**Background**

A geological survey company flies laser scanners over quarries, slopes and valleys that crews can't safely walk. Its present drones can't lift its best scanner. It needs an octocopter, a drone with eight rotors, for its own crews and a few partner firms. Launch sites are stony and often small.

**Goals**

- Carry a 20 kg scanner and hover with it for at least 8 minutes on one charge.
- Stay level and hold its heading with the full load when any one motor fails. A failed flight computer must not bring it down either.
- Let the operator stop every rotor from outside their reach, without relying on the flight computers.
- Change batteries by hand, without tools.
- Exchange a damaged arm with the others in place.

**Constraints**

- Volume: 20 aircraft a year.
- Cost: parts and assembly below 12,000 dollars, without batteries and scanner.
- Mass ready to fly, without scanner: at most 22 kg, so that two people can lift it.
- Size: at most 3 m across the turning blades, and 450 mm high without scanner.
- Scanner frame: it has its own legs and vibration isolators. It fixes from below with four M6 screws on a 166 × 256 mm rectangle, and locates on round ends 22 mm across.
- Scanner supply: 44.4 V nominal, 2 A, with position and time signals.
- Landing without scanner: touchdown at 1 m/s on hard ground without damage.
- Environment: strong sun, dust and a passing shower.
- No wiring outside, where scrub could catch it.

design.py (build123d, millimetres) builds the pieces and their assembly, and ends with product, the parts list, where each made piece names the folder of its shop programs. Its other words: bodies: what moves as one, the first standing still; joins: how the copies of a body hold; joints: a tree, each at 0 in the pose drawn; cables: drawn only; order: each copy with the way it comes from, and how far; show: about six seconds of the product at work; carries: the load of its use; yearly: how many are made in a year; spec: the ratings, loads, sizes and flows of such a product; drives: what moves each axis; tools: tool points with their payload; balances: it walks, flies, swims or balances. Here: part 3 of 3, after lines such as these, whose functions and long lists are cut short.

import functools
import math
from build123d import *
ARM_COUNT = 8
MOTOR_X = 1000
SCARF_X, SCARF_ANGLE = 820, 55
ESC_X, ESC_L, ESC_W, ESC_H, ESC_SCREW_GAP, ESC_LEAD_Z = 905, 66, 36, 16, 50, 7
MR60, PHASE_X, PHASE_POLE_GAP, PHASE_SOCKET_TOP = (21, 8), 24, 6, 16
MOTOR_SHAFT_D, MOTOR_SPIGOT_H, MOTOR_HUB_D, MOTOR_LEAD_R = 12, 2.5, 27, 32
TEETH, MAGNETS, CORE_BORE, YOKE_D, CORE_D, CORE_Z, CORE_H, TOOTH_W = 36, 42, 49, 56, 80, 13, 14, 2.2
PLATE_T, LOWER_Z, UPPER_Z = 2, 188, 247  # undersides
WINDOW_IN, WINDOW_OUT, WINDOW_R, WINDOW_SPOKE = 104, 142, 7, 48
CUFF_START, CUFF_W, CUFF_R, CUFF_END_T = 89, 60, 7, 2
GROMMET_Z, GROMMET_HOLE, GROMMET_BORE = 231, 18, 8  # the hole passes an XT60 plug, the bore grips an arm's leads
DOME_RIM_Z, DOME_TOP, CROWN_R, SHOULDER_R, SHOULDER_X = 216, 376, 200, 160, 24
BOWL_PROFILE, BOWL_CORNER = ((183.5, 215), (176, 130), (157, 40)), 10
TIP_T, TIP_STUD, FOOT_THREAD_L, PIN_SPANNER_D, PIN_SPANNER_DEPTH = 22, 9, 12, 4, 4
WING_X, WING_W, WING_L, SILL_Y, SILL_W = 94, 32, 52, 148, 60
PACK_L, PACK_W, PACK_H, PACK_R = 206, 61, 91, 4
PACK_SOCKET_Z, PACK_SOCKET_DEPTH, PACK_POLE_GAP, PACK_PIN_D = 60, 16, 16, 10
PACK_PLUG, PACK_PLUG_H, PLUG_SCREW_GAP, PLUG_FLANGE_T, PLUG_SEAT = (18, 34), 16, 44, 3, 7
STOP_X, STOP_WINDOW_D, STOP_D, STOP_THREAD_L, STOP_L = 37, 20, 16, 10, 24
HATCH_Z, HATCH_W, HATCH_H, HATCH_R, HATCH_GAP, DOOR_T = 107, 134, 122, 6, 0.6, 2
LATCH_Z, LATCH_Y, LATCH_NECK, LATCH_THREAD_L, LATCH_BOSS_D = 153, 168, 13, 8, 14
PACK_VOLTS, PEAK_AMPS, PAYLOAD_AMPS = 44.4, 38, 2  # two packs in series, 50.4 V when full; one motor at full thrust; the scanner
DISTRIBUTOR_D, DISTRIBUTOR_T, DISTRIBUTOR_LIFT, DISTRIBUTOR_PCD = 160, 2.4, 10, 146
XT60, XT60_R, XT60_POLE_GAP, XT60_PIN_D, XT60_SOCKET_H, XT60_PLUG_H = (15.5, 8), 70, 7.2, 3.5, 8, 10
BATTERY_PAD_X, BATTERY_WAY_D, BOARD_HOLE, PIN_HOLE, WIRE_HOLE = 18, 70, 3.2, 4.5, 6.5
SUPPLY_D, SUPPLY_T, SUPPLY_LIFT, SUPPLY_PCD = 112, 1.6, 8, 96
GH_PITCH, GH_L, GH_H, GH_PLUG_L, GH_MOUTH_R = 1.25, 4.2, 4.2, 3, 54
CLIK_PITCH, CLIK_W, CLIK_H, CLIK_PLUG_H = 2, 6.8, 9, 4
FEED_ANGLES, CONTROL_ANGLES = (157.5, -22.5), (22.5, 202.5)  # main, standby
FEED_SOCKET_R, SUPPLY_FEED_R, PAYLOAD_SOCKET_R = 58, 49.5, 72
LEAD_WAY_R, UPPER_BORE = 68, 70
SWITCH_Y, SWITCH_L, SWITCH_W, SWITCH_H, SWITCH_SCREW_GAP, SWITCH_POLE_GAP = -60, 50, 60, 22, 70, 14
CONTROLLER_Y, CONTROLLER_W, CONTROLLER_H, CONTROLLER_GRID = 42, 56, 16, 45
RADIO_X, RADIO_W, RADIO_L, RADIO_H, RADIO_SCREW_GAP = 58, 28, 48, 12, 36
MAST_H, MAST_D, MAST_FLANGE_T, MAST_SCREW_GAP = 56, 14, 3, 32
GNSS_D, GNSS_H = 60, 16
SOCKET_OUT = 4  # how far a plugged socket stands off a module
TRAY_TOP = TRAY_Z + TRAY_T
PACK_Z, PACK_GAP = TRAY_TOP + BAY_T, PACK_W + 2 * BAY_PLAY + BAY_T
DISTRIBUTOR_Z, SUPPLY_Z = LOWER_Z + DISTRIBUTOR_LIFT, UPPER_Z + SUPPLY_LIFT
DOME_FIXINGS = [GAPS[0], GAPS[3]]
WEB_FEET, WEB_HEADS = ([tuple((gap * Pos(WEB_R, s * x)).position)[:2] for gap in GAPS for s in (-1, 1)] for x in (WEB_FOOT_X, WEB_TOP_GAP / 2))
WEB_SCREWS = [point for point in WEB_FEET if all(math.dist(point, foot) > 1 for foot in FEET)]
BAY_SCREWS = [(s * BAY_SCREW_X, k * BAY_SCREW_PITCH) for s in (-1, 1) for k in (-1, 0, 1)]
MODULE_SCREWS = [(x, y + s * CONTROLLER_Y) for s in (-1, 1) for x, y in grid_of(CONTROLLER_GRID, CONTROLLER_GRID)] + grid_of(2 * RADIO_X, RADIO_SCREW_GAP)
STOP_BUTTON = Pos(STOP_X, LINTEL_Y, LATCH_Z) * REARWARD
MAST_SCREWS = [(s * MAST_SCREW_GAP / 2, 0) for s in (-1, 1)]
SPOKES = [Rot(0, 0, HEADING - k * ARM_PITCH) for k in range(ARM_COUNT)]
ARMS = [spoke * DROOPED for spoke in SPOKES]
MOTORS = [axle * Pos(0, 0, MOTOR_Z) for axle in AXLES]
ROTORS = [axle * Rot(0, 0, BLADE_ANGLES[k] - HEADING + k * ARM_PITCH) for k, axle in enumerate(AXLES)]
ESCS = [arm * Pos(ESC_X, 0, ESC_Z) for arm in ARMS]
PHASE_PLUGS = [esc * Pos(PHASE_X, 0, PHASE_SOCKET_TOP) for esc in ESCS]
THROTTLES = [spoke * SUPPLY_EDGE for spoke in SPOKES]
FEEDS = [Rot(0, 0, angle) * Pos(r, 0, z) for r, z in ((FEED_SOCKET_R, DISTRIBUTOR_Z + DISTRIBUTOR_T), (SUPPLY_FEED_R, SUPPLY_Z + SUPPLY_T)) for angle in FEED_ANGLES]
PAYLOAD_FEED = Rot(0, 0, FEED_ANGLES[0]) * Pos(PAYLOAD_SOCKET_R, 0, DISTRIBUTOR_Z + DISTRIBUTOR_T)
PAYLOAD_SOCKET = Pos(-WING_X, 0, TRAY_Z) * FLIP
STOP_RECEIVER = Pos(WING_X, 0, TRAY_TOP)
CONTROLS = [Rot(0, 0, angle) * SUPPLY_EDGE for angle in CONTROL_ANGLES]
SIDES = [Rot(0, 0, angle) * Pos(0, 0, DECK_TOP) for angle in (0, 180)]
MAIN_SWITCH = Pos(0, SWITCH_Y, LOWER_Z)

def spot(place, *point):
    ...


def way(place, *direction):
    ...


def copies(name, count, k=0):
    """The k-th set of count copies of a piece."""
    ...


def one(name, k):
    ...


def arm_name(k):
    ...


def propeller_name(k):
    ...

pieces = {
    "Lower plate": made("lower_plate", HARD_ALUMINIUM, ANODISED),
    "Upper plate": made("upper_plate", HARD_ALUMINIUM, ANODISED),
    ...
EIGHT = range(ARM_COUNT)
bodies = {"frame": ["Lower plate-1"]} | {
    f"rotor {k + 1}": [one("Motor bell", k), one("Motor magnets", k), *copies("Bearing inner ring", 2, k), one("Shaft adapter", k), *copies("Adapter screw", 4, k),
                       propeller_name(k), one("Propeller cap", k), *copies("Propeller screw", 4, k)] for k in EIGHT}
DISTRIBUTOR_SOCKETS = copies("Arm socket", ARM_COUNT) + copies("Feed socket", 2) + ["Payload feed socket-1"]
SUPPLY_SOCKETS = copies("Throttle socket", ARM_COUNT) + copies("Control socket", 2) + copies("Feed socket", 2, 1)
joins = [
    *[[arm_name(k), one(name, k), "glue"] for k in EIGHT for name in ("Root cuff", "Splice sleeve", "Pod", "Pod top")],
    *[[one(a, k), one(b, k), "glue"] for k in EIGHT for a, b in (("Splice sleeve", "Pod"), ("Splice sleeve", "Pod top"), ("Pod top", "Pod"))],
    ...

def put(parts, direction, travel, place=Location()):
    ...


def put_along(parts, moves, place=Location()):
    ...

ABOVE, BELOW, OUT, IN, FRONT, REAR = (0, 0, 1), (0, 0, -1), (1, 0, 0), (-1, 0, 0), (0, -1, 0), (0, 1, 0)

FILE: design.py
def arm_steps(k):
    """An arm is bonded in a jig, then takes its speed controller, its motor and its grille."""
    arm, spoke = ARMS[k], SPOKES[k]
    motor = [one(f"Motor {name}", k) for name in ("base", "stator", "winding", "bell", "magnets")] + copies("Bearing outer ring", 2, k) + copies("Bearing inner ring", 2, k)
    bell_screws = copies("Adapter screw", 4, k)
    return [
        {"group": f"controller {k + 1}", "steps": [{"put": [one("Speed controller", k)]}, put(one("Heat spreader", k), BELOW, 10, arm), put(copies("Controller screw", 2, k), BELOW, 12, arm)]},
        {"group": f"drive {k + 1}", "steps": [
            {"put": motor}, put(one("Motor seat", k), BELOW, 10, arm), put(copies("Motor screw", 4, k), BELOW, 15, arm), put(one("Shaft adapter", k), ABOVE, 10, arm),
            put_along(bell_screws[:2], [(0, 0, 14), (40, 40, 0)], ROTORS[k]), put_along(bell_screws[2:], [(0, 0, 14), (-40, -40, 0)], ROTORS[k])]},
        {"group": f"pod {k + 1}", "steps": [
            {"put": [one("Pod", k)]}, put(copies("Spreader insert", 3, k), ABOVE, 60, arm), put(copies("Seat sleeve", 4, k), BELOW, 35, arm),
            put(one("Pod top", k), ABOVE, 10, arm), put(copies("Grille insert", 3, k), ABOVE, 10, arm)]},
        {"group": f"arm {k + 1}", "steps": [
            {"put": [one("Root cuff", k)]}, put(one("Arm grommet", k), IN, 10, spoke), put(one("Bowl insert", k), OUT, 20, spoke), put(arm_name(k), OUT, 110, arm),
            put(copies("Root post", 4, k), ABOVE, 65), put(one("Splice sleeve", k), OUT, 115, arm), put(f"@pod {k + 1}", OUT, 110, arm),
            put(copies("Collar screw", 2, k), OUT, 15, spoke), put(copies("Splice screw", 4, k), BELOW, 20, arm),
            put_along(f"@controller {k + 1}", [(0, 0, 4), (75, 0, 0), (0, 0, 60)], arm), put(copies("Spreader screw", 3, k), ABOVE, 60, arm),
            put(f"@drive {k + 1}", ABOVE, 65, arm), put(copies("Seat screw", 4, k), BELOW, 40, arm), put(one("Phase plug", k), ABOVE, 45, arm),
            put(one("Grille", k), ABOVE, 65, arm), put(copies("Grille screw", 3, k), ABOVE, 65, arm)]},
    ]


order = [
    *[step for k in EIGHT for step in arm_steps(k)],
    {"group": "distributor", "steps": [{"put": ["Distributor board-1"]}, put(DISTRIBUTOR_SOCKETS, ABOVE, 10)]},
    {"group": "supply", "steps": [{"put": ["Supply board-1"]}, put(SUPPLY_SOCKETS, ABOVE, 10)]},
    {"group": "upper plate", "steps": [{"put": ["Upper plate-1"]}, put(copies("Supply standoff", 4) + copies("Deck standoff", 4), BELOW, 30)]},
    {"group": "aerial", "steps": [{"put": ["Aerial mast-1"]}, put(copies("Mast insert", 2), BELOW, 10), put("Satellite receiver-1", ABOVE, 10), put(copies("Aerial screw", 2), BELOW, 60)]},
    {"group": "avionics", "steps": [
        {"put": ["Avionics deck-1"]}, put("@aerial", ABOVE, 20), put_along("Flight controller-1", [(0, 0, 5), (0, 80, 0)]), put_along("Flight controller-2", [(0, 0, 5), (0, -80, 0)]),
        put(["Control receiver-1", "Telemetry radio-1"], ABOVE, 70), put(copies("Module screw", len(MODULE_SCREWS + MAST_SCREWS)), BELOW, 12)]},
    *[{"group": f"battery plug {k + 1}", "steps": [{"put": [one("Battery plug", k), *copies("Battery contact", 2, k)]}]} for k in range(2)],
    {"group": "bay", "steps": [
        {"put": ["Battery bay-1"]}, put(copies("Bay insert", len(BAY_SCREWS)), BELOW, 10), put(copies("Plug insert", 4), FRONT, 10), put("Lintel insert-1", REAR, 15),
        put("Stop button-1", REAR, 30), put_along("Stop button nut-1", [(0, -24, 0), (0, 0, 30)]),
        put("@battery plug 1", FRONT, 30), put("@battery plug 2", FRONT, 30), put(copies("Plug screw", 4), FRONT, 25)]},
    {"group": "tray", "steps": [
        {"put": ["Battery tray-1"]}, put("Payload socket-1", BELOW, 25), put("Payload socket nut-1", ABOVE, 25), put("Stop receiver-1", ABOVE, 10), put("@bay", ABOVE, 70),
        put(copies("Bay screw", len(BAY_SCREWS)) + copies("Receiver screw", 2), BELOW, 15)]},
    {"group": "dome", "steps": [{"put": ["Dome-1"]}, put(copies("Dome catch", 4), BELOW, 80)]},
    {"group": "door", "steps": [{"put": ["Hatch door-1"]}, put("Hatch insert-1", REAR, 10), put(copies("Battery pad", 2), FRONT, 10)]},
    {"put": ["Lower plate-1"]},
    put(copies("Distributor standoff", 4), BELOW, 15), put(copies("Clinch nut", 2), ABOVE, 15),
    put("@distributor", ABOVE, 15), put(copies("Distributor screw", 4), ABOVE, 25),
    put("Main switch-1", BELOW, 15), put(copies("Main switch screw", 2), BELOW, 30),
    put(copies("Hub web", ARM_COUNT), ABOVE, 20), put(copies("Lower web screw", len(WEB_SCREWS)), BELOW, 15),
    *[step for k, gap in enumerate(DOME_FIXINGS) for step in (put(one("Dome post", k), OUT, 20, gap), put_along(one("Dome post screw", k), [(-20, 0, 0), (0, 0, 40)], gap))],
    put(copies("Post stud", 4), BELOW, 20), put(copies("Load post", 4), BELOW, 25), put(copies("Post stud", 4, 1), BELOW, 20),
    *[step for k in EIGHT for step in (put(f"@arm {k + 1}", OUT, 110, SPOKES[k]), put(copies("Lower root screw", 4, k), BELOW, 160))],
    put("@upper plate", ABOVE, 40), put(copies("Upper root screw", 4 * ARM_COUNT) + copies("Upper web screw", len(WEB_HEADS)), ABOVE, 45),
    put("@supply", ABOVE, 30), put(copies("Supply screw", 4), ABOVE, 30),
    *[put_along(one(f"{name} plug", k), [(6, 0, 0), (0, 0, 30)], place) for name, places in (("Throttle", THROTTLES), ("Control", CONTROLS)) for k, place in enumerate(places)],
    # the plugs between the plates go in, and come out again, through the upper plate's windows
    *[put_along(name, [(0, 0, 12), (LEAD_WAY_R + 4 - r, -24, 0), (0, 0, 70)], place)
      for name, r, place in (("Feed plug-1", FEED_SOCKET_R, FEEDS[0]), ("Feed plug-2", FEED_SOCKET_R, FEEDS[1]), ("Payload feed plug-1", PAYLOAD_SOCKET_R, PAYLOAD_FEED))],
    put(copies("Arm plug", ARM_COUNT), ABOVE, 70), put(copies("Feed plug", 2, 1), ABOVE, 20),
    put(copies("Damper", 4), ABOVE, 15), put("@avionics", ABOVE, 20), put(copies("Deck screw", 4), ABOVE, 80),
    put("@tray", BELOW, 140), put(copies("Foot", 4), BELOW, 20), put(copies("Foot tip", 4), BELOW, 15),
    put("Bowl-1", BELOW, 220), *[put(one("Bowl screw", k), OUT, 15, SPOKES[k]) for k in EIGHT],
    # as at each change, by hand: each pack slides straight home by its handle, and the door is hooked in, swung shut and screwed
    put("Battery pack-1", REAR, 310), put("Battery pack-2", REAR, 310),
    {**put_along("@door", [(0, 70, 15)]), "turn": {"at": spot(Rot(0, 0, 90), BOWL_PROFILE[-1][0] + DOOR_T, 0, TRAY_TOP + HATCH_GAP), "axis": [-1, 0, 0], "angle": 25}},
    put("Hatch screw-1", REAR, 30),
    put("@dome", ABOVE, 150), *[put(one("Dome screw", k), OUT, 15, gap) for k, gap in enumerate(DOME_FIXINGS)],
    *[step for k in (*EIGHT[0::2], *EIGHT[1::2]) for step in (
        put(propeller_name(k), ABOVE, 20, ARMS[k]), put(one("Propeller cap", k), ABOVE, 10, ARMS[k]), put(copies("Propeller screw", 4, k), ABOVE, 25, ARMS[k]))],
]


def cable(d, colour, *runs):
    """Each run is a place, followed by (point, direction) pairs in that place's coordinates."""
    return {"d": d, "finish": f"{colour} rubber", "through": [["frame", spot(place, *p), way(place, *Vector(t).normalized())] for place, *pairs in runs for p, t in pairs]}


def arm_cables(k):
    spoke, arm, esc = SPOKES[k], ARMS[k], ESCS[k]
    plug_top = DISTRIBUTOR_Z + DISTRIBUTOR_T + XT60_SOCKET_H + XT60_PLUG_H
    lead_z, socket_z = GROMMET_Z - 0.7, SUPPLY_Z + SUPPLY_T + GH_H / 2
    supply = [cable(3.6, colour,
                    (spoke, ((XT60_R, s * XT60_POLE_GAP / 2, plug_top), ABOVE), ((XT60_R + 12, 2 * s, lead_z), OUT), ((CUFF_START + 16, 2 * s, lead_z), OUT)),
                    (arm, ((250, 3 * s, -40), OUT), ((SCARF_X - 20, 5 * s, -40), OUT)), (esc, ((-ESC_L / 2, 8 * s, ESC_LEAD_Z), OUT))) for s, colour in ((1, "red"), (-1, "black"))]
    throttle = cable(2, "white",
                     (spoke, ((GH_MOUTH_R + GH_PLUG_L, 0, socket_z), OUT), ((LEAD_WAY_R, 0, UPPER_Z + 1), BELOW), ((LEAD_WAY_R + 14, 0, lead_z + 3.5), OUT), ((CUFF_START + 16, 0, lead_z + 3.5), OUT)),
                     (arm, ((250, 0, -36), OUT), ((SCARF_X - 20, 0, -39), OUT)), (esc, ((-ESC_L / 2, 0, ESC_LEAD_Z), OUT)))
    bend, under_bell = 11, 2.5
    phases = [cable(3.6, colour,
                    (PHASE_PLUGS[k], *[((x, s * PHASE_POLE_GAP, XT60_PLUG_H + z), t) for x, z, t in ((0, 0, ABOVE), (bend, bend, OUT), (2 * bend, 0, BELOW))]),
                    (MOTORS[k], ((ESC_X + PHASE_X + 2 * bend - MOTOR_X, 4 * s, under_bell + bend), BELOW), ((ESC_X + PHASE_X + 3 * bend - MOTOR_X, 4 * s, under_bell), OUT),
                     ((-MOTOR_LEAD_R, 4 * s, under_bell), OUT)))
              for s, colour in ((-1, "blue"), (0, "yellow"), (1, "orange"))]
    return [*supply, throttle, *phases]

def battery_cables():
    """The link between the packs, and plus and minus. Each keeps to its own side from the bay through its pole of the switch to the board;
    they run close together, so that their fields nearly cancel at the compass."""
    d, hub = 7.5, Location()
    y, z = -PACK_L / 2 - PLUG_SEAT - PACK_PLUG_H, PACK_Z + PACK_SOCKET_Z
    inner, outer = (PACK_GAP - PACK_POLE_GAP) / 2, (PACK_GAP + PACK_POLE_GAP) / 2
    pole, post_y, post_z = SWITCH_POLE_GAP / 2, SWITCH_L / 2 + SOCKET_OUT, LOWER_Z - SWITCH_H + 7
    leads = [cable(d, "blue", (hub, ((-inner, y, z), FRONT), ((0, y - inner, z), OUT), ((inner, y, z), REAR)))]
    bulge, lift = 36, 42
    for s, colour in ((1, "red"), (-1, "black")):
        leads += [cable(d, colour, (hub, ((s * outer, y, z), FRONT), ((s * outer, y - bulge, z + lift), (-2 * s, 0, 3)),
                                    ((s * pole, y, post_z), REAR), ((s * pole, SWITCH_Y - post_y, post_z), REAR))),
                  cable(d, colour, (hub, ((s * pole, SWITCH_Y + post_y, post_z), REAR), ((s * BATTERY_PAD_X, 0, DISTRIBUTOR_Z), ABOVE)))]
    return leads


def hub_cables():
    hub = Location()
    port_x, port_z, mouth = CONTROLLER_W / 2 + SOCKET_OUT, CONTROLLER_H / 2, (GH_PLUG_L, 0, GH_H / 2)
    radio_y, clik_z = RADIO_L / 2 + SOCKET_OUT, CLIK_H + CLIK_PLUG_H
    loop_x, loop_y, loop_z = SWITCH_W / 2 + SOCKET_OUT, SWITCH_L / 4, -SWITCH_H + 7
    well, well_r = Rot(0, 0, FEED_ANGLES[0]), (WINDOW_IN + WINDOW_OUT) / 2
    return [
        *[cable(1.6, colour, (STOP_BUTTON, ((2 * s, 0, -STOP_L), BELOW)), (hub, ((STOP_X + 2 * s, 90, LATCH_Z), FRONT), ((loop_x + 14 + 2 * s, -10, LOWER_Z + loop_z), FRONT)),
                (MAIN_SWITCH, ((loop_x + 14 + 2 * s, loop_y + 14, loop_z), FRONT), ((loop_x, loop_y - 2 * s, loop_z), IN))) for s, colour in ((1, "red"), (-1, "black"))],
        cable(3, "yellow", (STOP_RECEIVER, ((0, -radio_y, RADIO_H / 2), FRONT), ((0, SWITCH_Y - loop_y, 50), ABOVE)),
              (MAIN_SWITCH, ((WING_X, -loop_y, loop_z - 25), ABOVE), ((WING_X - 25, -loop_y, loop_z), IN), ((loop_x, -loop_y, loop_z), IN))),
        *[cable(2.5, "orange", (low, ((0, 0, clik_z), ABOVE), ((10, -19, UPPER_Z - DISTRIBUTOR_Z - 2), ABOVE)),
                (high, ((LEAD_WAY_R - SUPPLY_FEED_R, -19, clik_z), ABOVE), (((LEAD_WAY_R - SUPPLY_FEED_R) / 2, -9.5, clik_z + 12), (-1, 1, 0)), ((0, 0, clik_z), BELOW)))
          for low, high in zip(FEEDS[:2], FEEDS[2:])],
        cable(3, "red", (PAYLOAD_FEED, ((0, 0, clik_z), ABOVE), ((10, 0, clik_z + 10), OUT), ((well_r - 18 - PAYLOAD_SOCKET_R, 0, clik_z + 10), OUT)),
              (well, ((well_r - 6, 0, LOWER_Z + 22), BELOW), ((well_r - 6, 0, LOWER_Z - 20), BELOW)), (PAYLOAD_SOCKET, ((2, 0, -STOP_L - 10), ABOVE), ((2, 0, 5 - STOP_L), ABOVE))),
        cable(3, "grey", (SIDES[0], ((-port_x, CONTROLLER_Y + 8, port_z), IN), ((-85, CONTROLLER_Y + 8, port_z), IN)),
              (well, ((well_r, 0, UPPER_Z + 15), BELOW), ((well_r, 0, LOWER_Z - 20), BELOW)), (PAYLOAD_SOCKET, ((-2, 0, -STOP_L - 10), ABOVE), ((-2, 0, 5 - STOP_L), ABOVE))),
        *[cable(3.8, "grey", (socket, (mouth, OUT), ((22, 0, GH_H / 2), OUT), ((39, 4, GH_H / 2 + 16), ABOVE)),
                (side, ((65, CONTROLLER_Y + 8, port_z), IN), ((port_x, CONTROLLER_Y + 8, port_z), IN))) for socket, side in zip(CONTROLS, SIDES)],
        *[cable(2, "white", (side, ((RADIO_X, s * radio_y, RADIO_H / 2), (0, s, 0)), ((RADIO_X - 9, s * (CONTROLLER_Y - 6), port_z), IN), ((port_x, s * (CONTROLLER_Y - 6), port_z), IN)))
          for side in SIDES for s in (1, -1)],
        *[cable(2.5, "black", (side, ((0, GNSS_D / 2 + SOCKET_OUT, MAST_H + 5), REAR), ((0, CONTROLLER_Y + port_x, port_z + 30), (0, 1, -1)),
                               ((0, CONTROLLER_Y + port_x + 11, port_z + 11), BELOW), ((0, CONTROLLER_Y + port_x, port_z), FRONT))) for side in SIDES],
    ]


SPIN = [1 if k % 2 == 0 else -1 for k in EIGHT]
ROTOR_JOINTS = [f"rotor {k + 1}" for k in EIGHT]


def flight(*legs):
    """Each leg gives its seconds and the turns of every rotor; the rotors run on from leg to leg."""
    turns, show = [0] * ARM_COUNT, []
    for seconds, more in legs:
        turns = [t + m for t, m in zip(turns, more)]
        show.append({"move": {joint: 360 * spin * t for joint, spin, t in zip(ROTOR_JOINTS, SPIN, turns)}, "seconds": seconds, "steady": True})
    return show


product = {
    "name": "Survey octocopter",
    "yearly": 20,
    "balances": True,
    "pieces": pieces,
    "bodies": bodies,
    "joins": joins,
    "joints": [{"name": name, "type": "hinge", "on": "frame", "moves": name, "at": spot(MOTORS[k], 0, 0, CORE_Z), "axis": way(MOTORS[k], *ABOVE)} for k, name in enumerate(ROTOR_JOINTS)],
    # 0.08 N m an ampere, 75 milliohm: 27 A for good, 38 A at full thrust, 4150 rpm from the sagging packs. With 20 kg aboard (39 kg in all)
    # a rotor hovers at 48 N and 1.5 N m, gives 68 N at 2.1 N m with one motor out, and 95 N at most, which is twice the weight.
    "drives": [{"joint": name, "by": [one("Motor stator", k), one("Motor magnets", k)], "rated": 2.1, "peak": 3.0, "speed": 24900, "brake": False} for k, name in enumerate(ROTOR_JOINTS)],
    # the rubber tips unscrew by hand, and the scanner's frame, with its own legs and isolators, is screwed to the ends of the four feet
    "tools": [{"on": "Foot-1", "at": [0, 0, TIP_T], "payload_kg": 20}],
    # 44.4 V (50.4 V full), 105 A in hover at 39 kg, 304 A for seconds: two packs in series, 16 mm2 leads, main switch with fuse, distributor.
    #   Each speed controller: a 60 A fuse, XT60 and 2 x 2.5 mm2, 38 A at most; three phase wires of the same and an MR60 plug to its motor; no brake, no encoder.
    #   Its throttle input is opto-isolated, so no motor current returns by the white lead.
    #   The main switch closes only while the stop button is latched and the stop receiver's relay is closed; either cuts all eight drives and the avionics.
    #   The operator latches the button, leaves the rotors' ring, and switches on and off from a transmitter of its own, past the flight controllers.
    # 44.4 V, 25 mA: from the pack side of the main switch to the stop receiver, in the yellow lead with the relay's pair.
    # 44.4 V, 1 A, twice: a fuse on the distributor and an orange feed lead for each flight controller; the standby's also carries the shunts' sense pair.
    # 5 V, 1.2 A, twice: a step-down converter on the supply board for each flight controller, by two pairs of its control lead.
    #   The control leads also carry eight throttles, volts, amperes and a pulse line. The supply board passes the main controller's throttles to the arms
    #   while it pulses, and the standby's within 50 ms of its falling silent, or while the standby pulses to take over.
    #   Control receiver, telemetry radio and satellite receiver take 5 V and data from both flight controllers.
    # 44.4 V, 2 A: by a 3 A fuse on the distributor to the payload socket under the bowl, which also has position, time pulse and trigger from the main controller.
    "cables": [*[lead for k in EIGHT for lead in arm_cables(k)], *battery_cables(), *hub_cables()],
    # the order leaves the leads out: an arm's are drawn through with its speed controller, before the slit grommet closes round them
    "order": order,
    "show": flight((1, [1] * 8), (1.5, [4] * 8), (1.2, [2, 2, 3, 4, 4, 4, 3, 2]), (1.2, [3, 2, 2, 2, 3, 4, 4, 4]), (1.2, [4, 2] * 4)),
    "carries": [{"on": copies("Foot", 4), "newtons": 400}],  # the scanner at full thrust
    "spec": {
        "grams": 17200,
        "size": [None, None, DOME_TOP],
        "volts": PACK_VOLTS,
        "loads": [{"on": "Motor seat-1", "newtons": 95, "way": [0, 0, 1]}],  # full thrust
    },
}
